**Who it is for**
- Teaching, contract and quality-control labs that buy from our catalogue and run unattended overnight.
- They want one bench instrument that pumps, injects, heats the column and reads the result: a liquid chromatograph with autosampler, column heater and UV detector.
- Premium product: performance and service come before cost. We expect to sell 2,000 a year.

**What it must do**
- Blend four solvents and deliver 5 mL/min at 345 bar.
- Inject up to 100 µL from any of 120 vials (0.6 kg full), loaded in batches that the user can carry away.
- Hold the column at up to 60 °C in a 20 °C room.
- Read from 210 to 600 nm, with a bandwidth of 8 nm or less.
- Catch solvent leaks, lead them to waste and stop the pumps.
- Pump for 10,000 hours, apart from seals.

**What it must fit**
- 2 mL vials, 12 x 32 mm; columns 4.6 x 250 mm, 300 mm over their end fittings.
- 1/8 inch solvent lines, and 1/16 inch capillary with 10-32 fittings.
- 3.5 inch disks, on which customers keep their methods; RS-232 and IEEE-488.

**Limits**
- Bench space 700 mm wide, 900 mm high and 750 mm deep, doors shut, rear plugs and leads included.
- 70 kg at most, in units that separate for carrying.
- 230 V mains, 780 W at most.
- Indoor lab with splashes of methanol, acetonitrile and buffers.
- IEC 61010-1.

**Our shop and suppliers**
- We machine, grind, cut gears, weld, work and paint sheet metal, and assemble electronics and instruments.
- Regular suppliers cast, forge, stamp, extrude, mould plastics and rubber, wind springs, die-cut and plate.

The designer's answer:

**1. What 345 bar and 120 vials ask for**

A 3.175 mm plunger has an area of 7.9 mm², so 345 bar pushes it with 34.5 x 7.9 = 273 N. A 16.4 mm stroke moves 130 µL. At 5 mL/min that is 38 strokes a minute. If half of each cycle is refill, the plunger runs at 21 mm/s. I size the drive for 400 N, which leaves room for seal friction.

The vials weigh 0.6 kg. I allow 2 kg for everything that turns, vials included.

**2. Blend before the pump**

Four high-pressure pumps could each meter one solvent, but that means four sets of heads, seals and drives. A four-way proportioning valve on the suction side needs one pump and a degasser, so I take that.

The pump has two plungers in series: the second delivers while the first refills. One motor with a cam could drive both, but a cam fixes the motion for one compressibility. Each plunger therefore gets its own stepper and a ball screw of 2 mm lead.

- Torque needed: 400 N x 2 mm / (2π x 0.9) = 0.14 N m. The motor holds 1.2 N m. Its pull-out torque is to be tested at 630 rpm, and at the primary drive's top speed of 1,200 rpm.
- Two 608 bearings take the thrust. If one carried all 273 N, its life would be (3,300 / 355)³ = 800 million turns, or about 21,000 h at 630 rpm.
- Pressure on the 6.92 mm seal bore lifts the head with 37.6 mm² x 34.5 = 1.3 kN. An M40 nut needs about 0.2 x 40 mm x 1.3 kN = 10 N m to hold that. This is more than a hand gives, so the knurled nut also has four spanner holes.

Heads are 316 and plungers sapphire. A wash chamber behind each pressure seal rinses off buffer salts.

**3. Keep the needle still and turn the vials**

A gantry over a grid of vials would be compact, but its needle would have to carry its pressure seals along or dock in them after every vial. A needle that only moves up and down stays in one seal pack.

A single ring of 120 vials at 14.4 mm pitch would be 550 mm across, or 566 mm over its cups. Of the 700 mm allowed, 134 mm would be left for walls and oven, and nobody could carry the ring away.

Five carousels of 24 solve both. Each is 126 mm across. On a 110 mm radius their centres lie 129 mm apart, and the whole sweeps a circle of 346 mm.

- **Carrier:** turns 72° to bring a carousel to the station. Reaching 45°/s in 0.1 s takes 2 kg x (0.11² + 0.055²) x 7.9 = 0.24 N m, plus about 0.04 N m of pad friction. The geared stepper runs at 1.5 N m.
- **Lift and spindle:** the lift lowers a turning spindle by 13 mm. Its drive pin lies 2 mm off the axis, so it enters the hub at one angle only, and a spring seats it in a vee without play. The lift gives 40 N against a 4 N spring.
- **Needle:** travels 60 mm on two 10 mm rods. When it meets the septum, 36 mm of it is free between slide and guide tube, and it buckles at 20.2 x 9,440 / 36² = 147 N. The screw needs 0.14 N m for its rated 150 N; the motor holds 0.8 N m. Raised, the needle has 65 mm free and buckles at 45 N, so the motor's current must be limited to give less than the buckling load at every height, or a jam can bend the needle.
- **Piercing force:** goes through an anvil 0.6 mm under the cup into a steel bridge. The plastic liner between the two is squeezed but not bent.
- **Syringe:** 250 µL over 60 mm, so 100 µL takes 24 mm.

**4. Three storeys in one cabinet**

Pumps and degasser stand on the base pan, where leaks collect. Vials sit in the middle, behind a drop-down door. The sampler's motors, the injection valves and most boards stand above a steel deck. Pan, deck, front frame and rear panel are 1.5 mm steel, riveted into a box; the skins are 1 mm.

The oven hangs on four studs at the right, and the detector stands on top. Both come off for carrying.

**5. An oven that moves air**

A heated block would have to match each column's diameter. Moving air suits them all. The aluminium box is 359 mm high inside, for a column of 300 mm over its fittings. It has about 0.15 m² of 12 mm foam. At 40 °C over the room that loses 0.15 x 0.04 / 0.012 x 40 = 20 W, plus the bare floor and seams. The element gives 100 W.

**6. A short monochromator**

With 1,800 lines/mm, a 32° swing of the grating covers 190 to 700 nm. A slit 1.5 mm wide at a focus of 142 mm passes less than 1.5 x 10⁶ / 1,800 / 142 = 5.9 nm. A longer focus would narrow that, but the brief doesn't need it and the bench would grow. A spring takes up the gearhead's backlash; it asks at most 0.15 N m of a motor run at 0.5 N m. Lamp and flow cell are screwed to the front of one cast bench. Behind each lies a room of its own, apart from the monochromator's, so light passes from room to room only through the slits.

**7. Lines, leads and leaks**

Solvent lines enter under the grille through a comb that keeps a pull off their fittings. Most cables end in plugs. The spill tray, valve tray, sample liner and the oven's drip tray all drain into the tray under the pumps; on a hose of its own, the oven could leak all night unseen. When the oven is to be carried, its hose is pulled off the drip tray's spigot and out of the cabinet's side, or the oven can't be lifted off its studs. The seal wash pump stands between the two pump drives, over holes that let its drips fall into the same tray. There the probe stands in a well 3 mm deep, and the drain has a 1.2 mm lip, so the well fills first.

**Making 2,000 a year**

- **Plastic covers and trays, carrier and carousels:** injection moulded. Covers have 3 mm walls and 0.6° draft. Seven of the twelve are flame-retardant polypropylene. Glue hardly sticks to that, so the five that have keypads, magnets or foam glued to them are ABS. Carousels alone come to 10,000 a year.
- **Chassis and skins:** laser cut or punched, then bent, with self-clinching nuts. No press tools to pay for, except a small one for the side panels' dimples.
- **Sample liner:** vacuum formed, since it is one large open tub.
- **Optics bench and injector base:** gravity die cast in A356, then milled where they locate something.
- **Pump housings:** sawn from extrusion and milled.
- **Heads, shafts and seal pack:** turned and milled stainless.
- **Foam and overlays:** die-cut.
- **Bought:** motors, ball screws, plungers, seals, check valves, valves, degasser, optics, lamp, hinges, displays, disk drive and supplies.

**Order of assembly and service**

1. Fit the leak tray, then the finished pump and degasser trays, to the base pan. Rivet on the rear panel.
2. Build lift, carrier, injector, syringe drive, bulkheads and liner on the deck, in the open. Slide the deck in from the front.
3. Close with the front frame, then run tubes and cables.
4. Fit the panels, hang the oven, lead its drain hose to the leak tray and set the detector on top.

For service, a head comes off once its tubes and nut are undone, a carousel lifts off its post, and the injector lifts out of the deck once the detector and top cover are off and its tubes, plugs and two screws are undone.

**Check against the brief**

- 345 bar at 5 mL/min: drive force met on paper; motor speed and seals to be tested.
- Four solvents: met; blending accuracy to be tested.
- 120 vials, in batches: met, five carousels of 24.
- 100 µL: met by syringe stroke; repeatability to be tested.
- Vials, lines, disks and ports: met, with cups at least 12.1 mm wide, 3.2 mm holes for 1/8 inch lines, 10-32 coned ports, a 3.5 inch drive, and RS-232 and IEEE-488 sockets.
- Columns: **missed in part**. Their 300 mm fits the oven's 359 mm, but the clips are drawn for an 8 mm tube. 4.6 mm columns are commonly 6.35 mm outside and would slip out of the 7.4 mm mouths, so clips of that size must be added before release.
- 60 °C: the foam loses 20 W of the element's 100 W. What the liner's front flanges and foot leak into the steel chassis must still be worked out; evenness to be tested.
- 210 to 600 nm, 8 nm: met by geometry, 190 to 700 nm and under 6 nm.
- Leaks: **missed in part**. Pump heads, seal wash pump, injection valves, vials, oven and flow cell drain to the sensor, which is to be tested, as is its stopping of the pumps. The syringe has no tray under it. Before release it must drain to the sensor too, but its foot stands only 3.5 mm over the deck and its door closes under its front. How a tray gets its fall there, and its hose a way down past the sample liner, has to be worked out; the model doesn't have it yet.
- 10,000 h: the thrust bearings reach it by calculation, as long as seal friction adds no more than about 75 N to the 273 N. On the same terms the ball screws need a dynamic rating of 348 N x 378^(1/3) = 2.5 kN, to be checked with their maker; the rest is to be tested.
- Size: met, 604 mm wide, 793 mm high and about 660 mm deep with the rear leads.
- Mass: met by estimate, about 61 kg in three units; to be weighed.
- Power: (480 + 120) / 0.85 = 706 W of the 780 W. The 0.85 is assumed, and the supplies chosen must reach at least 0.77; to be measured at full load.
- Splashes: **missed**. The polypropylene covers resist acetonitrile, but it attacks the ABS of the console, the grille, the heater door and the detector's two front covers, and the keypads' polycarbonate overlays. Before release, these must change to materials that resist it. Which of those also holds glue, or what else holds keypads, magnets and foam, has to be worked out; the model doesn't have it yet.
- IEC 61010-1: to be tested. The syringe's gear and screw are bare behind their door and could catch a finger, so a switch cuts the syringe motor's current when the door opens. A purge can't be watched with the door open. The switch pushes on the door with 3 N, 119 mm from the hinge; that is 0.36 N m, and the hinge's friction holds 0.8 N m. The needle and carrier could hurt a hand too. A sensor watches the sample door; it must stop them when that opens, which isn't shown yet.
- Cost: not costed.

Trade-offs I accept:

- The needle's side port stops 4.5 mm above the vial's floor, which leaves 0.34 mL behind.
- Steps are counted from home sensors, without encoders. The syringe loses its count when its door opens, so its board must end that injection, and home the syringe once the door is shut.
- Polypropylene covers give about half as much again under a hand as ABS ones would.
- The detector's feet stand on the 1 mm top cover, 14 mm above the bulkheads. Its sag is to be tested, and a stiffener there would be my first change.

design.py (build123d, millimetres) builds the pieces and their assembly, and ends with product, the parts list, where each made piece names the folder of its shop programs. Its other words: bodies: what moves as one, the first standing still; joins: how the copies of a body hold; joints: a tree, each at 0 in the pose drawn; stops: copies that meet at the end of a range; couples: gears, screws, belts and cables; springs: their two ends; cables: drawn only; order: each copy with the way it comes from, and how far; show: about six seconds of the product at work; bends: pressed aside as the other moves; yearly: how many are made in a year; spec: the ratings, loads, sizes and flows of such a product; drives: what moves each axis; tools: tool points with their payload; unit: two parts of one bought reducer or screw. Part 1 of 7:

FILE: design.py
"""Benchtop liquid chromatograph: separations module with autosampler, column heater and UV detector."""

from functools import cache, partial
from math import atan2, cos, degrees, hypot, pi, radians, sin, tan

from build123d import *


ADD, CUT, KEEP = Mode.ADD, Mode.SUBTRACT, Mode.INTERSECT
AXES = {"X": Vector(1, 0, 0), "Y": Vector(0, 1, 0), "Z": Vector(0, 0, 1)}


def ring(radius, count, first=0, about=(0, 0)):
    """Points evenly round a circle."""
    turns = [radians(first + 360 * k / count) for k in range(count)]
    return [(about[0] + radius * cos(a), about[1] + radius * sin(a)) for a in turns]


def grid(us, vs):
    return [(u, v) for u in us for v in vs]


def around(middle, size):
    return middle - size / 2, middle + size / 2


def shifted(points, by):
    return [(u + by[0], v + by[1]) for u, v in points]


# ---------------------------------------------------------------- sizes
# Pairs of numbers are (y, z) across X, (x, z) across Y and (x, y) across Z; a third number rounds that corner.
# Cabinet and heater pieces have their origin under the cabinet's front left corner.

WIDTH, DEPTH, HEIGHT = 445, 571, 585
FLOOR, FRONT = 15, 75  # underside of the chassis; face of the front frame
SHEET, SKIN = 1.5, 1.0  # chassis and outer panels
WALL, DRAFT, CAST_DRAFT, SHUT_OFF = 3.0, 0.6, 1.5, 3  # mouldings and castings
M3, M4, M5, M5_COARSE = 3.4, 4.5, 5.5, 5.8  # clearance holes
RIVET_HOLE, M3_NUT, M4_NUT, STUD = 4.1, 4.2, 5.4, 4  # holes for rivets, self-clinching nuts and studs
BOSS, PILOT = 7.4, 3.3  # boss and hole for a 4.2 thread-forming screw
POST_D, INSERT_D, INSERT_LENGTH = 11, 6, 8  # post and seat for an M5 heat-set insert, whose knurl melts into the seat's wall
MAGNET, PEG, RIB = 8, 7.4, 1.5
SEAT_608, SEAT_688 = 21.99, 15.95  # bearing seats
PIN_GRIP, SOFT_GRIP = 0.03, 0.08  # how much smaller a seat is than its dowel or its seal
SLIDE_BUSH, RAM_BUSH, BUSH_GRIP = 12, 18, 0.04  # H7 seats for bushes to ISO 3547, which come so much larger
SMALL_PIN_SEAT = 2.48  # for a 2.5 dowel

# Console: it leans back about its lower front edge; keys and windows are given along its face
CONSOLE_X, CONSOLE_Z, CONSOLE_TILT = (0, 307), (390, HEIGHT), 12
CONSOLE_FACE = Plane((0, 5, 392), (1, 0, 0), (0, -cos(radians(CONSOLE_TILT)), sin(radians(CONSOLE_TILT))))
CONSOLE_PAD, CONSOLE_SCREEN, CONSOLE_LABEL = ((9, 278), (33, 184)), ((34, 156), (66, 162)), ((9, 90), (8, 28))
CONSOLE_PLUG = (215, 170)
CONSOLE_BOSSES = grid((15, 292), (404, 570))
CONSOLE_KEYS = [
    *[(41.5 + 20.6 * k, 52.5, 16, 13) for k in range(6)],
    *[(u, v, 15, 11) for u, v in grid((181.5, 200.5, 219.5), (87, 101.5, 116, 130.5, 151, 165.5))],
    (200.5, 71, 28, 11),
    *[(u, 51, 16, 11) for u in (189, 211, 250)],
    (250, 166, 16, 12), (250, 118, 13, 11), (250, 103, 13, 11),
]
PAD_DEPTH, BOARD, MAT, OVERLAY, KEY_HEIGHT = 4.0, 1.6, 1.2, 1.0, 3.2  # the keypad's recess, and its layers

# Disk panel, sample door and grille
DOOR_Z, GROOVE_Z = (191, 387.5), 304
DISK_X, DISK_SEAM, DISK_AT, DISK_BAY = (0, 136), 54, (66, 349.5), (101.6, 25.4)  # 3.5 inch drive bay
DISK_PROFILE = [(0, 180), (0, 329, 2), (3, 333, 2), (3, 370, 4), (10, 395), (90, 395), (90, 180)]
DISK_BOSSES = grid((15, 121), (215, 376))
DOOR_X, DOOR_RIM = (137.5, 306.5), 35
DOOR_PROFILE = [(0, 180), (0, 333, 4), (16, 342, 10), (16, 361, 10), (3, 371, 4), (10, 395), (50, 395), (50, 180)]
DOOR_TAB = ((192, 252), (359, 376), 5)
GRILLE_X, GRILLE_Z, GRILLE_FACE, GRILLE_RAIL = (0, 306.5), (16, 189), 25, 172
SLOTS, SLOT_FIRST, SLOT_PITCH, SLOT_WIDTH, SLOT_Z = 21, 17, 13.8, 3.6, (41, 151)
GRILLE_MAGNETS, GRILLE_PEGS = grid((20, 286), (160.5,)), grid((20, 286), (29,))
TUBE_NOTCH, RAIL_SLOT = (238, 272), ((194, 240), (179, 185))
GRILLE_KNUCKLES = (35, 157)
INLET_TUBES, TUBE_COMB_Z = [(242 + 5 * k, 56) for k in range(6)], 24

# The three rounded covers on the right, and the frame behind them
BAY_X, BAY_RIM, BAY_LIP, CORNER = (308, WIDTH), 62, 67, 45
SYRINGE_DOOR_Z, MIDDLE_COVER_Z, LOWER_DOOR_Z = (304.5, 580), (191, 303.5), (FLOOR, 190)
BAY_WINDOWS = [((324, 413), (30, 176)), ((324, 413), (206, 290)), ((324, 413), (304, 566))]
BAY_SCREWS, SYRINGE_STAY = grid((318, 430), (44, 312, 560)), (318, 495)
SWITCH_AT, SWITCH_REACH = (318, 532), 26  # the syringe door's switch, and how far it stands forward while the door is shut
MIDDLE_BOSSES = grid((332, 404), (214, 268))
GRIP_DOTS, CHEEK_SEAM = [(316, 437 + 9.4 * k) for k in range(8)], 511

# Friction hinges: the pin lies along local z, the door's leaf along -x, and the fixed leaf reaches back along y
HINGE_LENGTH, HINGE_HOLES, HINGE_FOOT, SHORT_REACH, LONG_REACH = 100, grid((-15,), (-35, 35)), grid((15,), (-16, 16)), 14, 62
SYRINGE_HINGE, LOWER_HINGE, HEATER_HINGE = (437.3, 58, 442), (437.3, 58, 105), (594.3, 121, 440)
SAMPLE_HINGE = (222, 13, 199)

# Outer panels
TOP_SKIRT, DIMPLE, DIMPLE_DEPTH = 19, 13, 3
DIMPLES = [(128, 101), (128, 492)]
MAINS_SWITCH = (128, 536)
SIDE_SCREWS_Z, TOP_SCREWS, TOP_CATCH = (100, 480), grid((100, 345), (573,)), (368, 573)
TRAY_DEPTH, TRAY_HEIGHT, TRAY_STEP = 100, 15.5, 48  # the spill tray's rim steps down behind this
REAR_COVER, REAR_COVER_SCREWS, INLET_PLATE = ((60, 300), (298, 360)), grid((98, 262), (305, 353)), ((-36, 36), (-18, 44))
REAR_POST, CAPTIVE_SLEEVE = (184, 351), (3.2, 9, 8)
PANEL_NOTCHES = [(97, 312), (79, 556)]  # in the left panel's front edge: how far back each reaches, and its height

# Column heater
HEATER_X, HEATER_Y, HEATER_Z = (448, 602), (130, 445), (28, 581)
HEATER_FACE, HEATER_RIM, HEATER_CORNER, HEATER_SPLIT = 95, 124.5, 14, 473.5
HEATER_DOOR_Z, HEATER_GROOVE, HEATER_SCOOP = (192, 581), 307, (515, 15)
SHELF, OVEN_FACE, BAY_FACE = 172, 135, 140
STRIP_BOSSES = grid((461,), (240, 530))
STRIP_LUGS = grid((467.5,), (202, 298))
DRIP_BOSSES = grid((490, 560), (165,))
BAY_FLANGE, BAY_HOLES = 17, grid((591,), (72, 160))

# Detector: its pieces have their origin at its lower front left corner
DETECTOR_SIZE, DETECTOR_FOOT = (284, 503, 188), 20
DETECTOR_AT = (60, -10, HEIGHT + DETECTOR_FOOT)
DETECTOR_RIM, DETECTOR_SPLIT, DETECTOR_TILT, DETECTOR_BROW = 50, 152, 8, 43.5
DETECTOR_FACE = Plane((0, 0, DETECTOR_BROW), (1, 0, 0), (0, -cos(radians(DETECTOR_TILT)), sin(radians(DETECTOR_TILT))))
DETECTOR_PAD, DETECTOR_SCREEN, DETECTOR_LABEL = ((168, 268), (12.5, 132)), ((183, 252), (89, 124)), ((8, 89), (119, 138))
DETECTOR_SINK, DETECTOR_PLUG = 3, (218, 82)
DETECTOR_KEYS = [
    *[(u, v, 16.5, 11) for u, v in grid((179, 198.5, 218, 237.5), (21.5, 35, 48.5, 62, 75.5))],
    *[(257, v, 16.5, 11) for v in (48.5, 62, 75.5)],
    (257, 28.25, 16.5, 24.5),
]
DETECTOR_SWITCH = (255, 32.5)
BEZEL_BOSSES = [(165, 32.5), (226, 32.5), (165, 176), (271, 176)]
COVER_MAGNETS, COVER_PEGS = grid((16, 136), (170,)), grid((16, 136), (60,))
DETECTOR_DOTS = [(11 + 11.5 * k, 8) for k in range(7)]
CELL_TUBE_NOTCH = (122, 146)

# Chassis
CHASSIS_X, REAR, CHASSIS_TOP, POST = (4, WIDTH - 4), DEPTH - SKIN, HEIGHT - SKIN, 28
PAN_X, PAN_Y = (CHASSIS_X[0] + SHEET, CHASSIS_X[1] - SHEET), (FRONT + SHEET, REAR - SHEET)
BASE, DECK, PAN_FLANGE, RELIEF = FLOOR + SHEET, 301.5, 21, 4  # upper faces of the base pan and the deck
SIDE_RIVETS, PAN_RIVETS = grid((91, 554), (27, 289.5)), grid((60, 220), (27,))
DECK_RIVETS = [grid((160, 285), (z,)) for z in (312, 289.5)]  # in the front frame and the rear panel
FEET = grid((25, 420), (115, 530))
SAMPLE_WINDOW = ((140, 304), (201, 299))  # a hand's room round a lifted carousel
SILL_Y, SILL_Z, SILL_REBATE = (PAN_Y[0], PAN_Y[0] + 10), (151, 191), 2  # flat bar 40 x 10 behind the sample door's hinge
SILL_SCREWS = grid((SILL_Y[0] + 6,), (156, 171, 186))
FRONT_WINDOWS = [((32, 298), (42, 150)), ((326, 411), (42, 150)), SAMPLE_WINDOW, ((326, 411), (303, 564)),
                 ((60, 260), (440, 556)), ((240, 270), (320, 345)), (around(DISK_AT[0], 104), around(DISK_AT[1], 28))]
DECK_WINDOWS = [((14, 40), (480, 530)), ((230, 300), (490, 540)), ((370, 420), (490, 540)), ((372, 392), (273, 293))]
FAN_AT, FAN_DEPTH, VENT_PITCH, VENT_HOLE = (125, 470), 25, 6, 4
LEAD_HOLE, GROMMET_HOLE = 20, 6
INLET_AT, PORTS_AT = (125, 385), {"signal": (33, 530), "serial": [(33, 465), (33, 420)], "bus": (33, 355), "heater": (395, 344)}
EARTH_STUD = (190, 385)
BOARD_WALL, VALVE_WALL, BULKHEAD_TOP = 45, 345, 570
HEATER_STUDS, KEYHOLE_DROP, HEATER_GLAND = grid((180, 400), (230, 520)), 12, (526, 344)
COLUMN_LINE_OUT, COLUMN_LINE_BACK = (87, 320), (156, 410)

# Boards and slotted optical sensors
PROCESSOR_SIZE, DRIVER_SIZE, PREAMP_SIZE, BOARD_MARGIN, STANDOFF = (240, 180), (130, 100), (94, 85), 5, 8
DRIVER_PLUGS = {"power": (118, 80), "bus": (10, 76), "bus on": (10, 64), "guard": (72, 88), **{f"motor {k}": (28 + 29 * k, 93) for k in range(3)},
                **{f"input {k}": (18 + 12 * k, 8) for k in range(6)}, **{f"output {k}": (93 + 10 * (k % 3), 8 + 9 * (k // 3)) for k in range(6)}}
PROCESSOR_PLUGS = {"power": (22, 16), "heater": (52, 14), "heater sensor": (98, 12), "fan": (10, 108), "oven fan": (110, 22), "bus": (136, 12), "disk power": (222, 16),
                   "disk": (226, 52), "display": (226, 152), "keys": (226, 114), "signal": (36, 168), "serial 0": (12, 140), "serial 1": (12, 66), "instrument bus": (84, 168)}
PREAMP_PLUGS = {"power": (18, 78), "bus": (31, 78), "display": (64, 77), "keys": (62, 8), "sample": (6, 20), "reference": (6, 40), "signal": (87.5, 54), "serial": (87.5, 24)}
SENSOR_EARS, SENSOR_SLOT, SENSOR_POCKET = 24, (14.4, 7.4), (17, 8)  # the opening in sheet, and as milled

# Motor faces: NEMA 23 and NEMA 17
NEMA23, NEMA23_HOLES, NEMA23_PILOT = 57, grid(around(0, 47.14), around(0, 47.14)), 38.1
NEMA17, NEMA17_HOLES, NEMA17_PILOT = 42, grid(around(0, 31), around(0, 31)), 22
GEARHEAD_HOLES = ring(14, 4, 45)

# Clamp couplings: lower bore, upper bore, outside diameter and length
PUMP_COUPLING, SPINDLE_COUPLING, CARRIER_COUPLING, NEEDLE_COUPLING = (6.35, 6.35, 20, 22), (8, 6, 16, 20), (8, 8, 20, 25), (8, 6.35, 20, 25)
CLAMP_END, CLAMP_SEAT, KEY_HOLE, KEY_OFFSET = 3.5, 2.5, 17, 3  # a clamp screw's place, and the hole that lets a key reach it
PUMP_COUPLING_Z, SPINDLE_COUPLING_Z = -118, 344
PUMP_CLAMP = PUMP_COUPLING_Z + PUMP_COUPLING[3] - CLAMP_END

# Sample handler
CARRIER_AT, CARRIER_RADIUS, CAROUSELS, STATION_ANGLE = (WIDTH / 2, 258), 110, 5, -18
VIAL_RADIUS, VIALS, VIAL_SEAT, MAGNET_RADIUS = 55, 24, 6, 42
LINER_FLOOR, LINER_WALL, LINER_RADIUS, LINER_FLANGE = 186, 2.5, 186, 202
LINER_SCREWS = [(25.5, 190), (419.5, 150), (25.5, 440), (305, 452)]
LINER_SILL, LINER_DRAIN = (85, 198), (285, 110)  # the sill dams the open front
BRIDGE_Y, BRIDGE_DEPTH, BRIDGE_SCREWS, ANVIL_GAP = (208, 278), 15.5, grid((222, 264), (289.5,)), 0.6
PAD_TOP, CARRIER_RIM, CARRIER_TOP, KEY_PIN = 189, 196, 208, 258
CAROUSEL_TOP, CAROUSEL_HUB, MAGNET_SEAT = 24, 42, 36
MAGNET_POSTS, REED_ANGLE = ring(MAGNET_RADIUS, 6), 225  # the post that carries its magnet names a carousel
STATION = ring(CARRIER_RADIUS, 1, STATION_ANGLE, CARRIER_AT)[0]
CARRIER_HOUSING_SCREWS, DRIVE_FRAME_TOP, DRIVE_FRAME_LEG = ring(19, 3, 90), 372, 48
HUB_HEIGHT, WHEEL, WHEEL_SCREWS = 10, 0.8, ring(8.5, 2)
CARRIER_HUB, SPINDLE_HUB = DECK + 14, 328
LIFT_BORE, LIFT_PLAY, LIFT_TRAVEL, LIFT_BOTTOM, LIFT_SEAT, LIFT_TOP, LIFT_PIN, LIFT_SENSOR = 54, 0.25, 13, 316, 372, 432, 345, 47
OUTER_SCREWS, OUTER_DOWELS, ACTUATOR_SCREWS, LIFT_LEAD = ring(31, 3), ring(31, 2, 30), ring(22, 2, 90), (-17, 0)
CAP_SCREWS = [ring(23, 1, turn)[0] for turn in (0, 110, 250)]  # uneven, so the cap goes on only with its lead hole under the grommet
MOTOR_FLANGE, CAP_SEAT, CAP_COUNTERBORE = (51, 3), LIFT_SEAT + 17, 5
SPINDLE_END, SPINDLE_KEY, KEY_TRAVEL, DRIVE_TIP, KEY_PLAY = 270, 280, 7, 254, 0.03
PIN_OFFSET, PIN_SEAT, VEE = 2, 3, 20  # the drive pin lies off the axis, and seats so deep in a vee of this angle
TIP_LIFT = CARRIER_TOP + CAROUSEL_HUB - PIN_SEAT - (DRIVE_TIP + 4 - LIFT_TRAVEL)  # the seated pin pushes the tip back against its spring
SPRING_WIRE, SPRING_D, SPRING_FITTED, SPRING_FREE = 0.5, 5.6, 14, 20

# Injector: its origin is on the needle's axis, on the deck
NEEDLE_AT, NEEDLE_TRAVEL, NEEDLE_TIP = (STATION[0] + VIAL_RADIUS, STATION[1]), 60, -25.5
LEAD_SCREW_X, SLIDE_Z, MOTOR_PLATE, FLAG_WALL = 20, (94, 118), 157, -61
GUIDE_RODS, INJECTOR_FEET, PACK_SCREWS, NUT_SCREWS = grid((LEAD_SCREW_X,), (-34, 34)), grid((-10,), (-37, 37)), ring(11, 3, 180), ring(8, 2, 90)
GUIDE_ROD, ROD_SEAT, COLLAR_BORE, BOSS_TOP = 9.98, 9.95, 9.92, 24
JOURNAL, SEAT_625, BEARING_625, KEEPER, KEEPER_SCREWS = 5, 15.99, 5, 2, ring(12.5, 2, 90, (LEAD_SCREW_X, 0))  # the lead screw's fixed bearing
RETAINER, WASH_HOUSING, SEAL_BODY, STRIPPER, NEEDLE_SEAL = 5, 8.5, 10.7, 4.3, (5, 1.5)  # the seal pack's layers hang under the injector's base
PACK_D, REGISTER, LIP, WASH_D, GUIDE_TUBE = 29.96, 30, 1.5, 34, (3.2, 22)  # each layer is centred in a wash housing's lip
GUIDE_SEAT = 3.15  # reamed
BODY_TOP = -RETAINER - WASH_HOUSING
BODY_LOW, NEEDLE_POINT, NEEDLE_PORT = BODY_TOP - SEAL_BODY, 0.8, NEEDLE_TIP + 3.5  # the raised needle may lie 0.5 high or low
PACK_LOW, STRIPPER_TIP, SEAL_OUTLET = BODY_LOW - WASH_HOUSING - STRIPPER, -49, 30  # the seal body's port is turned so far from y, between two screws
STUB, STUB_SOCKET, STUB_LEVELS = (1.59, 18), (1.65, 9), {-1: 2.2, 1: 6}  # a wash housing's 1/16 inch tubes: each side of y, with its height over the inner face
FITTING, FITTING_PITCH, PORT_THREAD, PORT_DEPTH, CAPILLARY = 4.83, 0.794, 5, 9.5, 1.6  # 10-32 UNF coned ports for 1/16 inch tube
FERRULE, FERRULE_ANGLE, FITTING_GRIP = 3.4, 40, 3.7
CONE_END = PORT_THREAD + (FERRULE - CAPILLARY) / 2 / tan(radians(FERRULE_ANGLE / 2))
PORT = [(FITTING, 0), (FITTING, PORT_THREAD), (FERRULE, PORT_THREAD), (CAPILLARY, CONE_END), (CAPILLARY, PORT_DEPTH)]  # (diameter, depth): thread, ferrule's cone, tube's pilot
FITTING_NOSE = [(FITTING, FITTING_GRIP), (FERRULE, FITTING_GRIP), *PORT[2:]]
VALVE_SEAT, SYRINGE_SEAT, SYRINGE_NOSE = 7, 6, 7  # flat-floored ports for a check valve and the syringe, which seals on its tip with its shoulder clear

# Syringe drive
SYRINGE_AT, SYRINGE_SCREW, SYRINGE_ROD, SYRINGE_TRAVEL = (366, 46), (366, 96), (393, 69), 60
SYRINGE_WEB, SYRINGE_SHEET, SYRINGE_PLATE, CARRIAGE_Z, GEAR_Z, SYRINGE_FLAG = 329, 2, 520, (400, 420), 503, 3
MODULE, GEAR_TEETH, PINION_TEETH, GEAR_FACE, PINION_FACE, BACKLASH = 1, 60, 20, 7, 8, 0.14
SYRINGE_FOOT_Z, SYRINGE_FOOT_SCREWS = (305, 315), grid((90, 106), (311.5,))  # the lowered carriage leaves a finger's gap of 25 over the foot, to IEC 61010-1
GUIDE_BOSS, GUIDE_LENGTH = 16, 40  # the carriage's guide is as long as the rod is far from the screw, so it cannot jam
SYRINGE_MOTOR = (SYRINGE_SCREW[0], SYRINGE_SCREW[1] + MODULE * (GEAR_TEETH + PINION_TEETH) / 2)
PORT_BLOCK_D, SIDE_PORT, PORT_BLOCK_SCREWS, FLANGE_BEARING_SCREWS = 26, 13, ring(9, 2), ring(18.5, 2)
BARREL_TOP = SYRINGE_PLATE + SYRINGE_SEAT - SYRINGE_NOSE

# Pump drives: local z runs forward along the plunger from the housing's front face
PUMP_X, PUMP_Y, PUMP_Z, PUMP_LENGTH, STROKE, PLUNGER = (80, 230), 150, 95, 129, 16.4, 3.175
NOSE_SCREWS, PUMP_FEET, RAM_PIN, WASH_PORTS, HEAD_PORTS = ring(24, 4, 45), grid((0,), (-20, -60)), -36, ring(8, 2), 56.5
HEAD_FACE, HEAD_DOWEL, SCREW_LEAD, THRUST_BEARINGS = 34, (0, 11), 2, (-89, -75)
HEAD_D, NOSE_DOWEL, NOSE_FACE, NUT_RIM, SPANNER_HOLES = 26, (0, -16.4), 24, (12, 44), 38
HEAD_FRONT, WASH_SEAT, WASH_GRIP, WASH_BORE = 66, 8, 4.5, 2.5  # M6 flat-floored ports for 1/8 inch tube: their depth, the nut's thread in them, and the way on
RAM_PIN_BORE, RAM_PIN_SEAT = 4.1, 14.5
PLUNGER_SEAL, SEAL_BACKUP = (7, 3), (3.22, 6.85, 1.5)  # the PEEK ring leaves 0.02 round the plunger
PUMP_TRAY_SCREWS, DEGASSER_TRAY_SCREWS, DEGASSER_TRAY_TOP = grid((33, 277), (170, 310)), grid((302, 430), (140, 450)), 30
VENT_WALL, VENT_BRACKET_SCREWS, PUMP_TRAY_TOP = 135, grid((146, 164), (158,)), PUMP_Z - NEMA23 / 2

# Leaks: every tray drains into the one under the pumps, which has the sensor and the hose to waste
TRAY_WALL, TRAY_RIM, SPIGOT, SPIGOT_BORE, SPIGOT_LENGTH, HOSE_HOLE = 2, 8, 8, 5, 10, 10
LEAK_PLAN = [(50, 82, 6), (415, 82, 6), (415, 119, 6), (260, 119, 6), (260, 285, 6), (50, 285, 6)]
VALVE_TRAY = ((346, 430), (300, 488))
LEAK_DRAIN, VALVE_DRAIN, SPILL_DRAIN, DRIP_DRAIN = (372, 100), (410, 476), (333, 87), (530, 183)
DRIP_HOSE = (183, 114)  # where the oven's hose passes into the cabinet
SPILL_SCREWS, CELL_DRIP = grid((100, 304), (87,)), ((116, 140), (62, 102))
LEAK_PROBE, WELL_DEPTH, DRAIN_LIP = (330, 104), 3, 1.2
WELL = (around(LEAK_PROBE[0], 9), (87, 114), 2)  # it lies across the way from the pumps to the drain

# Oven
OVEN_X, OVEN_WEB, RAILS_X, RAIL_Z, CLIPS_Z = (486, 566), 200, (501, 551), (205, 550), (290, 470)
OVEN_FAN_AT, COLUMN_Z, ELEMENT_Z = (526, 530), (230, 530), 380
DUCT_X, DUCT_Z, DUCT_BACK, FOAM = (489, 563), (222, 556), 231, 12
DUCT_LEADS = grid((OVEN_FAN_AT[0],), (ELEMENT_Z - 60, OVEN_FAN_AT[1]))
OVEN_Z, OVEN_ENDS, END_FLANGE, END_HOLES = (HEATER_DOOR_Z[0] + 1, HEATER_Z[1] - 5), (199.5, 560), 15, grid((152, 186), (9,))  # floor and roof close the liner
OVEN_PROBE, OVEN_OUTLET, JACKET_FRONT, DOOR_FILLER = (165, 380), (165, 540), 141, 7.5

# Detector's optics
BENCH_X, BENCH_Y, BENCH_Z, BENCH_WALL, BEAM = (22, 162), (110, 330), (SHEET, 78), 4, 44
LAMP_X, CELL_X, GRATING_AT, MIRROR_Y, FOCUS, SPLITTER_Y = 54, 128, (100, 190), 292, 142, 126  # Czerny-Turner: each slit lies in its mirror's focus
LID, PAD, PAD_D, LENS, LAMP_PILOT = 4, 1.5, (30, 30, 20), (11.95, 2.5), (16, 2)
SLIT_Y, SLIT_DISC, SLIT_SEAT, APERTURE = MIRROR_Y - FOCUS, (10.9, 1), 11, 8.5
PARTITION_Y, FILTER_BAY = SLIT_Y - 0.5, ((63.5, 109.5), 169.5)  # front face of the wall that carries the slits, and the bay in it for the filter motor
MOUNT_SCREW, MOUNT_DOWELS, LID_DOWELS = (0, 12), grid((-6.5, 6.5), (12,)), [(29, 125), (155, 313)]
LID_DOWEL_LINE = degrees(atan2(LID_DOWELS[1][1] - LID_DOWELS[0][1], LID_DOWELS[1][0] - LID_DOWELS[0][0]))
FILTER_AT, FILTER_RADIUS, FILTER_WHEEL, FILTER_WALL = (76, BEAM), 22, (60, 6, 6), 137  # the wheel's diameter, thickness and hub
NEMA8_HOLES, FILTER_BRACKET_SCREWS = grid(around(0, 16), around(0, 16)), grid(FILTER_AT[:1], (146, 157))
ARM_Z, ARM, HOOK_RADIUS, GRATING_SPRING = 28, 20, 23, (0.6, 6, 24)  # pins in the grating holder; the spring's wire, diameter and free length
GRATING_START, GRATING_SWEEP, ZERO_ORDER, FLAG_TURN = 15, 32, -11, 150  # with 1800 lines a millimetre, the sweep runs from 190 to 700 nm
LID_SCREWS, LID_LEADS = grid((29.5, 154.5), (116, 322.5)), [(99, 150), (146, 138)]
DETECTOR_FEET, HOOD_SCREWS = grid((17, 267), (156, 480)), grid((70, 483), (13,))
DETECTOR_FAN_AT, DETECTOR_INLET_AT, DETECTOR_SIGNAL_AT, DETECTOR_SERIAL_AT, DETECTOR_EARTH = (85, 116), (225, 120), (225, 55), (165, 55), (225, 85)
AIR_SLOTS = [(around(32.5 + 10 * k, 5), (62, 102)) for k in range(8)]


# ---------------------------------------------------------------- sketches and features


def spot(axis, uv, w):
    u, v = uv[:2]
    return Vector({"X": (w, u, v), "Y": (u, w, v), "Z": (u, v, w)}[axis])


def rect(us, vs, r=0):
    return [(us[0], vs[0], r), (us[1], vs[0], r), (us[1], vs[1], r), (us[0], vs[1], r)]


def corners(points):
    return zip(points[-1:] + points[:-1], points, points[1:] + points[:1])


def sketch(axis, points, w):
    """A closed outline across the axis at w, with its rounded corners."""
    edges, ends = [], []
    for before, corner, after in corners(points):
        start = end = tip = spot(axis, corner, w)
        if r := corner[2] if len(corner) > 2 else 0:
            a, b = ((spot(axis, p, w) - tip).normalized() for p in (before, after))
            half = radians(a.get_angle(b)) / 2
            start, end = tip + a * r / tan(half), tip + b * r / tan(half)
            edges.append(Edge.make_three_point_arc(start, tip + (a + b).normalized() * (r / sin(half) - r), end))
        ends.append((start, end))
    edges += [Edge.make_line(a[1], b[0]) for a, b in zip(ends, ends[1:] + ends[:1]) if (a[1] - b[0]).length > 1e-6]
    return Face(Wire(edges))


def leftward(before, corner, after, by):
    """The corner moved to the left of its path, and whether the path turns left there."""
    a, b = (Vector(q[0] - p[0], q[1] - p[1]).normalized() for p, q in ((before, corner), (corner, after)))
    move = Vector(-a.Y - b.Y, a.X + b.X) * (by / (1 + a.dot(b)))
    return corner[0] + move.X, corner[1] + move.Y, a.cross(b).Z > 0


def inset(points, by):
    """The outline moved inward, as the inner face of a wall."""
    hand = 1 if sum(p[0] * q[1] - q[0] * p[1] for _, p, q in corners(points)) > 0 else -1
    moved = []
    for before, corner, after in corners(points):
        u, v, left = leftward(before, corner, after, hand * by)
        r = corner[2] if len(corner) > 2 else 0
        moved.append((u, v, r and max(r - by if left == (hand > 0) else r + by, 1)))
    return moved


def prism(axis, points, span, mode=ADD):
    extrude(sketch(axis, points, span[0]), span[1] - span[0], dir=AXES[axis], mode=mode)


def drafted(axis, points, base, tip, mode=ADD, draft=DRAFT):
    """An extrusion that narrows from base to tip."""
    face, way = sketch(axis, points, base), AXES[axis] * (1 if tip > base else -1)
    extrude(face if face.normal_at().dot(way) > 0 else -face, abs(tip - base), taper=draft, mode=mode)


def block(xs, ys, zs, mode=ADD):
    prism("Z", rect(xs, ys), zs, mode)


def seats(axis, points, w, way=1):
    """Places on the face at w whose z points along the axis (way 1) or against it (way -1)."""
    across = AXES["Y" if axis == "X" else "X"]
    return [Location(Plane(spot(axis, p, w), across, AXES[axis] * way)) for p in points]


def rods(axis, points, d, span, mode=ADD):
    with Locations(*seats(axis, points, min(span))):
        Cylinder(d / 2, abs(span[1] - span[0]), align=(Align.CENTER, Align.CENTER, Align.MIN), mode=mode)


def holes(axis, points, d, span):
    rods(axis, points, d, span, CUT)


def drilled(places, d, depth=8):
    """A hole under each screw's place."""
    with Locations(*places):
        Cylinder(d / 2, depth, align=(Align.CENTER, Align.CENTER, Align.MAX), mode=CUT)


def cones(axis, points, d0, d1, w0, w1, mode=ADD):
    with Locations(*seats(axis, points, w0, 1 if w1 > w0 else -1)):
        Cone(d0 / 2, d1 / 2, abs(w1 - w0), align=(Align.CENTER, Align.CENTER, Align.MIN), mode=mode)


def turned(profile, mode=ADD):
    """A profile of (diameter, z), revolved about z."""
    revolve(sketch("Y", [(d / 2, *rest) for d, *rest in profile], 0), Axis.Z, mode=mode)


def stepped(*steps):
    """The profile of round steps along z, for turned: a start, then (diameter, end) for each step."""
    z, profile = steps[0], [(0, steps[0])]
    for d, end in steps[1:]:
        profile += [(d, z), (d, end)]
        z = end
    return profile + [(0, z)]


def coned_port(where):
    """A 10-32 port under this place."""
    with BuildPart() as tool:
        turned([(0, 0), *[(d, -depth) for d, depth in PORT], (0, -PORT_DEPTH)])
    add(where * tool.part, mode=CUT)


def folded(axis, path, span, t=SHEET):
    """Sheet bent along a path, with an inside radius of one thickness; the path is the face outside the first bend."""
    beyond = lambda p, q: (2 * p[0] - q[0], 2 * p[1] - q[1])
    long = [beyond(path[0], path[1]), *path, beyond(path[-1], path[-2])]
    hand = leftward(*path[:3], t)[2]
    near, far = [], []
    for k, corner in enumerate(path):
        u, v, left = leftward(*long[k:k + 3], t if hand else -t)
        radii = (0, 0) if k in (0, len(path) - 1) else (2 * t, t) if left == hand else (t, 2 * t)
        near.append((*corner, radii[0]))
        far.append((u, v, radii[1]))
    prism(axis, near + far[::-1], span)


def spread(length):
    """What the draft adds to a diameter over this length."""
    return 2 * length * tan(radians(DRAFT))


def backing(body):
    """The room behind a cover's rim."""
    room = body.bounding_box()
    return Solid.make_box(room.size.X, 50, room.size.Z, Plane((room.min.X, room.max.Y - 1, room.min.Z)))


def bosses(points, tip, body, d):
    """Drafted bosses that stand back from a cover's front wall as far as y = tip."""
    room = body.bounding_box()
    with BuildPart() as cones_inside:
        cones("Y", points, d, d + spread(tip - room.min.Y), tip, room.min.Y)
        add(body + backing(body), mode=KEEP)
    add(cones_inside.part)


def cored(points, tip, d, depth):
    """Drafted holes in the bosses."""
    cones("Y", points, d + spread(depth) / 2, d - spread(depth) / 2, tip, tip - depth, CUT)


def ribs(outlines, tip, body):
    """Drafted ribs that stand back from a cover's front wall as far as y = tip."""
    with BuildPart() as blades:
        for outline in outlines:
            drafted("Y", outline, tip, body.bounding_box().min.Y, draft=-DRAFT)
        add(body + backing(body), mode=KEEP)
    add(blades.part)


def posts(points, tip, body):
    """Bosses with a seat for an insert, cored out down to the wall."""
    bosses(points, tip, body(WALL / 2), POST_D)
    bore, seat, front = INSERT_D, tip - INSERT_LENGTH, body(0).bounding_box().min.Y
    with BuildPart() as pins:
        cones("Y", points, bore, bore - spread(seat - front), seat, front)
        add(body(WALL) + backing(body(WALL)), mode=KEEP)
    add(pins.part, mode=CUT)
    holes("Y", points, bore, (seat, tip))


def hollow(body, wall=WALL):
    add(body(0))
    add(body(wall), mode=CUT)


def on_face(face, window, depth, way=0):
    """A pocket in a leaning face whose sides run along the mould's pull; way widens it."""
    (u0, u1), (v0, v1) = window
    low, high = (face.from_local_coords((0, v, 0)) for v in (v0, v1))
    with BuildPart() as pocket:
        drafted("Y", inset(rect((u0, u1), (low.Z, high.Z), 2), -way - spread(40) / 2), low.Y - 20, high.Y + 30)
        split(bisect_by=face.offset(-depth), keep=Keep.TOP)
    return pocket.part


def key_outline(key, more=0):
    return rect(around(key[0], key[2] + 2 * more), around(key[1], key[3] + 2 * more), 2 + more)


# ---------------------------------------------------------------- places
# A screw's place is the middle of the face under its head, with z pointing out of the work.


def place(origin, x=(1, 0, 0), z=(0, 0, 1)):
    return Location(Plane(origin, x, z))


def on(where, points, z=0, way=1):
    """Seats at these points of a placed piece."""
    return [where * seat for seat in seats("Z", points, z, way)]


def ears(where, pitch, z=2):
    return on(where, ring(pitch / 2, 2), z)


def beyond(screws, grip):
    """The places of self-clinching nuts, so far under these screws' heads."""
    return [seat * Pos(0, 0, -grip) * Rot(180, 0, 0) for seat in screws]


def unit_screws(kind, *units):
    return [seat for where in units for seat in ears(where, PITCH[kind])]


def sensor_screws(*sensors):
    return [seat for where in sensors for seat in ears(where, SENSOR_EARS, 3)]


def board_holes(size):
    """At the corners; a long board is held halfway too."""
    return grid(*[(BOARD_MARGIN, *[side / 2] * (side > 150), side - BOARD_MARGIN) for side in size])


def standoffs(size, *boards):
    return [seat for where in boards for seat in on(where, board_holes(size), -STANDOFF)]


def board_screws(size, *boards):
    return [seat for where in boards for seat in on(where, board_holes(size), BOARD)]


def port_screws(kind, *ports, grip=SHEET):
    return [seat for where in ports for seat in on(where, ring(PITCH[kind] / 2, 2), -grip, -1)]


def clamp_holes(low, high, d, length):
    """In a coupling with these bores, outside diameter and length."""
    return [((low + d) / 4, CLAMP_END), ((high + d) / 4, length - CLAMP_END)]


def clamp_screws(where, size):
    return [where * seat for seat in seats("Y", clamp_holes(*size), CLAMP_SEAT)]


def hinge_holes(hinge):
    return [(hinge[0] + out, hinge[2] + along) for out, along in HINGE_HOLES]


def foot_holes(hinge):
    return [(hinge[0] - out, hinge[2] + along) for out, along in HINGE_FOOT]


def chassis_rivets(end, level):
    """The rivets of the front (0) or rear (1) frame in the base pan (0) or the deck (1)."""
    side, across = [SIDE_RIVETS[2 * end + level]], DECK_RIVETS[end] if level else PAN_RIVETS
    return seats("X", side, CHASSIS_X[0], -1) + seats("X", side, CHASSIS_X[1]) + seats("Y", across, REAR if end else FRONT, 1 if end else -1)


LEFT, RIGHT, FORE, BACK, DOWN, UP = (-1, 0, 0), (1, 0, 0), (0, -1, 0), (0, 1, 0), (0, 0, -1), (0, 0, 1)
HERE, DETECTOR = Location(), Pos(DETECTOR_AT)
CARRIER, LIFT, INJECTOR = Pos(*CARRIER_AT), Pos(*STATION), Pos(*NEEDLE_AT, DECK)
PUMPS = [place((x, PUMP_Y, PUMP_Z), RIGHT, FORE) for x in PUMP_X]
STATIONS = [CARRIER * Rot(0, 0, 360 * k / CAROUSELS) * Pos(*ring(CARRIER_RADIUS, 1, STATION_ANGLE)[0], CARRIER_TOP) for k in range(CAROUSELS)]
CONSOLE_KEYPAD = Location(CONSOLE_FACE.offset(-PAD_DEPTH))
DETECTOR_KEYPAD = Location(DETECTOR_FACE.offset(-PAD_DEPTH - DETECTOR_SINK))
SAMPLE_BOSSES = [(SAMPLE_HINGE[0] + along, SAMPLE_HINGE[2] - out) for out, along in HINGE_HOLES]
SAMPLE_FOOT = [(SAMPLE_HINGE[0] + along, SAMPLE_HINGE[2] - out) for out, along in HINGE_FOOT]

# Bought units stand on z = 0 with two ears along x; this is the pitch of their holes
PITCH = {"degasser": 170, "vacuum": 84, "wash": 44, "mixer": 56, "vent": 40, "filter": 24, "tee": 24, "transducer": 36, "valve": 44, "supply": 230,
         "small supply": 150, "probe": 24, "door": 24, "element": 170, "lamp": 42, "cell": 40, "inlet": 58, "serial": 25, "bus": 47, "signal": 56, "heater": 40}
DEGASSER, VACUUM_PUMP = (place((366, y, DEGASSER_TRAY_TOP), BACK) for y in (215, 375))
SEAL_WASH_PUMP = place((155, 250, PUMP_TRAY_TOP), LEFT)
MIXER, LEAK_SENSOR = (place((*at, BASE + TRAY_RIM)) for at in ((155, 104), LEAK_PROBE))
VENT_VALVE, FILTER = place((155, VENT_WALL, 95), UP, FORE), place((155, VENT_WALL, 138), RIGHT, FORE)
PUMP_TRANSDUCERS = [place((x, 195, PUMP_TRAY_TOP), BACK) for x in (135, 175)]
VALVES = [place((VALVE_WALL, y, z), UP, RIGHT) for y, z in grid((345, 405), (400, 480))]
LOOP_TRANSDUCER, NEEDLE_WASH_PUMP = (place((VALVE_WALL, 475, z), UP, RIGHT) for z in (400, 480))
BYPASS_TEE = place((396, 320, DECK + TRAY_RIM), BACK)
SUPPLY = place((125, 400, DECK), BACK)
REED = LIFT * Rot(0, 0, REED_ANGLE) * place((MAGNET_RADIUS, 0, DECK), BACK)
DOOR_SENSOR = place((200, FRONT, 332), RIGHT, FORE)
SYRINGE_SWITCH = place((SWITCH_AT[0], FRONT - WALL, SWITCH_AT[1]), UP, FORE)
INLET, FAN = place((INLET_AT[0], PAN_Y[1], INLET_AT[1]), RIGHT, FORE), place((FAN_AT[0], PAN_Y[1], FAN_AT[1]), RIGHT, FORE)
SIGNAL_PORT, BUS_PORT, *SERIAL_PORTS = (place((x, PAN_Y[1], z), UP, FORE) for x, z in (PORTS_AT["signal"], PORTS_AT["bus"], *PORTS_AT["serial"]))
HEATER_PORT = place((PORTS_AT["heater"][0], PAN_Y[1], PORTS_AT["heater"][1]), RIGHT, FORE)
PORT_SIZES = {"inlet": (48, 28), "signal": (46, 12), "bus": (38, 14), "serial": (17, 10), "heater": (30, 14)}
PORTS = [(INLET, "inlet"), (SIGNAL_PORT, "signal"), (BUS_PORT, "bus"), *[(where, "serial") for where in SERIAL_PORTS], (HEATER_PORT, "heater")]
FAN_HOLES, SMALL_FAN_HOLES = grid(around(0, 82.5), around(0, 82.5)), [(-16, -16), (16, 16)]
PROCESSOR = place((BOARD_WALL + SHEET - STANDOFF, 530, 365), FORE, LEFT)
PUMP_DRIVER = place((95, 400, FLOOR + STANDOFF))
UPPER_DRIVERS = [place((VALVE_WALL - STANDOFF, 450, z), FORE, LEFT) for z in (335, 450)]
DISK_DRIVE = Pos(DISK_AT[0], 6, DISK_AT[1] - DISK_BAY[1] / 2)
DISK_DRIVE_HOLES = grid((86, 116), (5,))  # the rear side holes of a 3.5 inch drive
DISK_DRIVE_SCREWS = [DISK_DRIVE * seat for way in (-1, 1) for seat in seats("X", DISK_DRIVE_HOLES, way * (DISK_BAY[0] / 2 + SHEET), way)]
DISK_BRACKET_SCREWS = seats("Z", grid(around(DISK_AT[0], 40), (165,)), DECK + SHEET)
BULKHEAD_FEET = [seats("Z", grid((x,), ys), DECK + SHEET) for x, ys in ((BOARD_WALL + 12, (200, 320, 545)), (VALVE_WALL - 12, (310, 470, 545)))]
BULKHEAD_BACKS = seats("Y", grid((BOARD_WALL + 12, VALVE_WALL - 12), (550,)), REAR)
DRIVE_FRAME_SCREWS = on(CARRIER, grid(around(0, 2 * DRIVE_FRAME_LEG + 20), (-18, 18)), DECK + SHEET)
LIFT_BRACKET_SCREWS = on(LIFT, grid((-10, 10), (LIFT_SENSOR + 13,)), DECK + SHEET)
SYRINGE_FEET = seats("Z", grid((SYRINGE_WEB - 14,), (95, 143)), DECK + SYRINGE_SHEET)
BRIDGE_ENDS = [seats("X", BRIDGE_SCREWS, PAN_X[0], -1), seats("X", BRIDGE_SCREWS, PAN_X[1])]
STAY_SCREW = seats("Y", [SYRINGE_STAY], PAN_Y[0] + SYRINGE_SHEET)
BLOCK_PORTS = [seat for axis in "YX" for seat in seats(axis, [(0, SIDE_PORT)], PORT_BLOCK_D / 2)]
WASH_HOUSINGS = [Pos(0, 0, BODY_TOP), Pos(0, 0, BODY_LOW) * Rot(180, 0, 0)]
WASH_SEAL_SEAT = Pos(0, 0, WASH_HOUSING - NEEDLE_SEAL[1])
STUBS = [seat for way, z in STUB_LEVELS.items() for seat in seats("Y", [(0, z)], way * (WASH_D / 2 - STUB_SOCKET[1]), way)]
SEAL_BODY_AT, SEAL_BODY_PORT = Pos(0, 0, BODY_LOW) * Rot(0, 0, SEAL_OUTLET), seats("Y", [(0, SEAL_BODY / 2)], PACK_D / 2)[0]
SIDE_SCREWS = [seats("Y", grid((x,), SIDE_SCREWS_Z), DEPTH) for x in (14, WIDTH - 14)]

# Sensors: the ears lie along x, the slot along y, and the forks point against z
CARRIER_SENSOR = CARRIER * place((-DRIVE_FRAME_LEG, 0, CARRIER_HUB + HUB_HEIGHT + WHEEL / 2), UP, LEFT)
SPINDLE_SENSOR = LIFT * place((0, -23.5, SPINDLE_HUB + HUB_HEIGHT + WHEEL / 2), UP, FORE)
LIFT_HOME = LIFT * place((0, LIFT_SENSOR, LIFT_PIN), RIGHT, BACK)
FLAG_Z = sum(SLIDE_Z) / 2
NEEDLE_SENSORS = [place((LEAD_SCREW_X, FLAG_WALL, z), RIGHT, FORE) for z in (FLAG_Z, FLAG_Z - NEEDLE_TRAVEL)]
SYRINGE_SENSOR = place((SYRINGE_WEB, SYRINGE_SCREW[1] + SYRINGE_FLAG, sum(CARRIAGE_Z) / 2), BACK, LEFT)
PINION = Pos(*SYRINGE_MOTOR, GEAR_Z) * Rot(0, 0, 180 / PINION_TEETH)
PUMP_SENSOR = place((0, NEMA23 / 2, RAM_PIN), RIGHT, BACK)
SPINDLE_CLAMP, CARRIER_CLAMP = LIFT * place((0, 0, SPINDLE_COUPLING_Z), FORE), CARRIER * Pos(0, 0, 338)
NEEDLE_CLAMP = INJECTOR * place((LEAD_SCREW_X, 0, MOTOR_PLATE - 31), FORE)

ELEMENT = place((OVEN_FAN_AT[0], OVEN_WEB + SHEET, ELEMENT_Z), UP, BACK)
OVEN_FAN = place((OVEN_FAN_AT[0], OVEN_WEB + SHEET, OVEN_FAN_AT[1]), RIGHT, BACK)
RAIL_HOLES = (RAIL_Z[0] + 70, RAIL_Z[1] - 75)
DUCT_SCREWS = seats("Y", grid((OVEN_FAN_AT[0],), (DUCT_Z[0] - 10, DUCT_Z[1] + 10)), OVEN_WEB + 2 * SHEET)
OVEN_END_RIVETS = [(y, z + end) for end in OVEN_ENDS for y, z in END_HOLES]
OVEN_FEET = seats("Z", grid((505, 547), (OVEN_WEB + 14,)), SHELF + SHEET)
OVEN_RIVETS, SHELF_RIVETS, SHELF_BACK_RIVETS = grid((461,), (330, 450)), grid((215, 370), (SHELF - 12,)), grid((570,), (SHELF - 12,))
HOOD_BACK_SCREWS = seats("Y", grid((HEATER_X[1] - 11,), (100, 520)), HEATER_Y[1])
HOOD_FOOT_SCREWS = seats("Z", grid((HEATER_X[1] - 11,), (190, 380)), HEATER_Z[0] - SKIN, -1)

LAMP, CELL = (place((x, BENCH_Y[0], BEAM), RIGHT, FORE) for x in (LAMP_X, CELL_X))
BENCH_FLOOR = BENCH_Z[0] + BENCH_WALL + 1
PAD_FACE, LID_TOP = BENCH_FLOOR + PAD, BENCH_Z[1] + LID
MIRRORS = [Pos(x, MIRROR_Y, PAD_FACE) * Rot(0, 0, degrees(atan2(GRATING_AT[0] - x, MIRROR_Y - GRATING_AT[1])) / 2) * Pos(0, 4) for x in (LAMP_X, CELL_X)]
SLIT, EXIT_SLIT = (place((x, SLIT_Y + SLIT_DISC[1] / 2, BEAM), RIGHT, FORE) for x in (LAMP_X, CELL_X))
SPLITTER = Pos(CELL_X, SPLITTER_Y, PAD_FACE)
MOUNTS = [*MIRRORS, SPLITTER]
OPTICS_SCREWS, OPTICS_DOWELS = ([seat for where in MOUNTS for seat in on(where, points, 3)] for points in ([MOUNT_SCREW], MOUNT_DOWELS))
PADS = [tuple((where * Pos(0, 8.5)).position) for where in MOUNTS]
DETECTOR_SUPPLY, LAMP_SUPPLY = place((228, 380, SHEET), BACK), place((100, 400, SHEET))
DETECTOR_DRIVER, PREAMP = place((277, 165, STANDOFF), BACK), place((182, 60, STANDOFF))
DETECTOR_INLET, DETECTOR_FAN, DETECTOR_SIGNAL, DETECTOR_SERIAL = (
    place((x, DETECTOR_SIZE[1] - SHEET, z), RIGHT, FORE) for x, z in (DETECTOR_INLET_AT, DETECTOR_FAN_AT, DETECTOR_SIGNAL_AT, DETECTOR_SERIAL_AT))
GRATING = Pos(*GRATING_AT, BEAM) * Rot(0, 0, GRATING_START)
SPRING_HOOK = ring(HOOK_RADIUS, 1, GRATING_START, GRATING_AT)[0]
SPRING_REACH, SPRING_WAY = 36, GRATING_START - 80  # square to the arm in the middle of its swing
SPRING_POST = ring(SPRING_REACH, 1, SPRING_WAY, SPRING_HOOK)[0]
FILTER_MOTOR = place((FILTER_AT[0], FILTER_WALL, FILTER_AT[1]), RIGHT, BACK)
FILTER_DISC = place((FILTER_AT[0], FILTER_WALL - 5, FILTER_AT[1]), RIGHT, FORE)
FILTER_SEATS, FILTER_FLAG = ring(FILTER_RADIUS, 4, 180), (0, 27)  # open for the ultraviolet, second-order filter, erbium filter; the fourth is blind, a shutter
GRATING_PROBE = Pos(*ring(ARM + 4, 1, GRATING_START + FLAG_TURN, GRATING_AT)[0], LID_TOP) * Rot(0, 0, GRATING_START + FLAG_TURN - 90)
HOLDER_PINS = [Rot(0, 0, turn) * seats("X", [(0, ARM_Z)], 6)[0] for turn in (0, FLAG_TURN)]
HOME_PROBES = [GRATING_PROBE, Pos(FILTER_AT[0], FILTER_WALL - 8, LID_TOP)]

# Self-clinching M3 nuts of each sheet piece: their bodies stand on the face away from the screw
TWO_SHEETS, LUG_AND_SHEET, LUG_AND_TRAY = 2 * SHEET, 2 + SHEET, 2 + TRAY_RIM + SHEET
LEAK_TRAY_SCREWS = unit_screws("mixer", MIXER) + unit_screws("probe", LEAK_SENSOR)

NUTS = {
    "base pan": seats("Z", FEET, BASE) + seats("Z", PUMP_TRAY_SCREWS + DEGASSER_TRAY_SCREWS, FLOOR, -1) + beyond(LEAK_TRAY_SCREWS, LUG_AND_TRAY),
    "vent bracket": beyond(unit_screws("vent", VENT_VALVE) + unit_screws("filter", FILTER), LUG_AND_SHEET),
    "pump tray": beyond(unit_screws("transducer", *PUMP_TRANSDUCERS) + unit_screws("wash", SEAL_WASH_PUMP), LUG_AND_SHEET) + seats("Z", VENT_BRACKET_SCREWS, PUMP_TRAY_TOP - SHEET, -1),
    "degasser tray": beyond(unit_screws("degasser", DEGASSER) + unit_screws("vacuum", VACUUM_PUMP), LUG_AND_SHEET),
    "rear panel": beyond(SIDE_SCREWS[0] + SIDE_SCREWS[1] + seats("Y", TOP_SCREWS + REAR_COVER_SCREWS, DEPTH), SKIN + SHEET),
    "deck": seats("Z", LINER_SCREWS, DECK) + seats("Z", shifted(CARRIER_HOUSING_SCREWS, CARRIER_AT), DECK - SHEET, -1)
    + beyond(unit_screws("probe", REED) + unit_screws("supply", SUPPLY) + SYRINGE_FEET, LUG_AND_SHEET) + beyond(unit_screws("tee", BYPASS_TEE), LUG_AND_TRAY)
    + beyond(DISK_BRACKET_SCREWS + BULKHEAD_FEET[0] + BULKHEAD_FEET[1] + DRIVE_FRAME_SCREWS + LIFT_BRACKET_SCREWS, TWO_SHEETS),
    "lift bracket": beyond(sensor_screws(LIFT_HOME), 3 + SHEET),
    "drive frame": beyond(sensor_screws(CARRIER_SENSOR), 3 + SHEET),
    "syringe bracket": beyond(sensor_screws(SYRINGE_SENSOR), 3 + SYRINGE_SHEET),
    "valve bulkhead": beyond(unit_screws("valve", *VALVES) + unit_screws("transducer", LOOP_TRANSDUCER) + unit_screws("wash", NEEDLE_WASH_PUMP), LUG_AND_SHEET) + beyond(BULKHEAD_BACKS[1:], TWO_SHEETS),
    "board bulkhead": beyond(BULKHEAD_BACKS[:1], TWO_SHEETS),
    "carrier bridge": beyond(BRIDGE_ENDS[0] + BRIDGE_ENDS[1], TWO_SHEETS),
    "front frame": seats("X", DIMPLES, PAN_X[0]) + seats("X", DIMPLES, PAN_X[1], -1) + seats("Y", BAY_SCREWS, PAN_Y[0]) + seats("Y", [SYRINGE_STAY], FRONT, -1)
    + beyond(unit_screws("door", DOOR_SENSOR), LUG_AND_SHEET) + beyond(unit_screws("door", SYRINGE_SWITCH), LUG_AND_SHEET + WALL),
    "top cover": seats("Y", [TOP_CATCH], PAN_Y[0] + SKIN) + seats("Z", SPILL_SCREWS, HEIGHT - SKIN, -1),
    "heater chassis": beyond(HOOD_BACK_SCREWS + HOOD_FOOT_SCREWS, SKIN + SHEET),
    "heater shelf": beyond(OVEN_FEET, TWO_SHEETS),
    "oven liner": beyond(unit_screws("element", ELEMENT), LUG_AND_SHEET) + beyond(on(OVEN_FAN, SMALL_FAN_HOLES), SHEET) + beyond(DUCT_SCREWS, TWO_SHEETS),
    "detector chassis": seats("X", HOOD_SCREWS, SKIN + SHEET) + seats("X", HOOD_SCREWS, DETECTOR_SIZE[0] - SKIN - SHEET, -1) + seats("Z", DETECTOR_FEET, SHEET)
    + beyond(unit_screws("small supply", DETECTOR_SUPPLY, LAMP_SUPPLY), LUG_AND_SHEET),
    "filter bracket": seats("Z", FILTER_BRACKET_SCREWS, BENCH_Z[1] - SHEET, -1),
}


# ---------------------------------------------------------------- chassis and panels


def window(where, size, depth=6):
    """A rectangular opening in the sheet that a unit or sensor lies on."""
    with Locations(where):
        Box(*size, depth, mode=CUT)


def sensor_seat(where, d=M3_NUT):
    window(where, SENSOR_SLOT, 8)
    drilled(sensor_screws(where), d)


def nut_holes(piece):
    drilled(NUTS[piece], M3_NUT, 2)


def standoff_holes(places):
    drilled([seat * Pos(0, 0, 3) for seat in places], M3_NUT, 4)


def pan(face, way):
    """A deck with four flanges that fits between the frames."""
    tip = face + way * PAN_FLANGE
    for axis, (a, b), (c, d) in (("Y", PAN_X, PAN_Y), ("X", PAN_Y, PAN_X)):
        folded(axis, [(a, tip), (a, face), (b, face), (b, tip)], (c + RELIEF, d - RELIEF))
    holes("X", [p for p in SIDE_RIVETS if abs(p[1] - face) < PAN_FLANGE], RIVET_HOLE, (0, WIDTH))


def make_base_pan():
    with BuildPart() as base:
        pan(FLOOR, 1)
        holes("Y", PAN_RIVETS, RIVET_HOLE, (0, DEPTH))
        prism("Z", inset(rect(*WELL), -TRAY_WALL - 0.5), (FLOOR, BASE), CUT)
        nut_holes("base pan")
        standoff_holes(standoffs(DRIVER_SIZE, PUMP_DRIVER))
        holes("Z", [LEAK_DRAIN], HOSE_HOLE, (FLOOR, BASE))
    return base.part
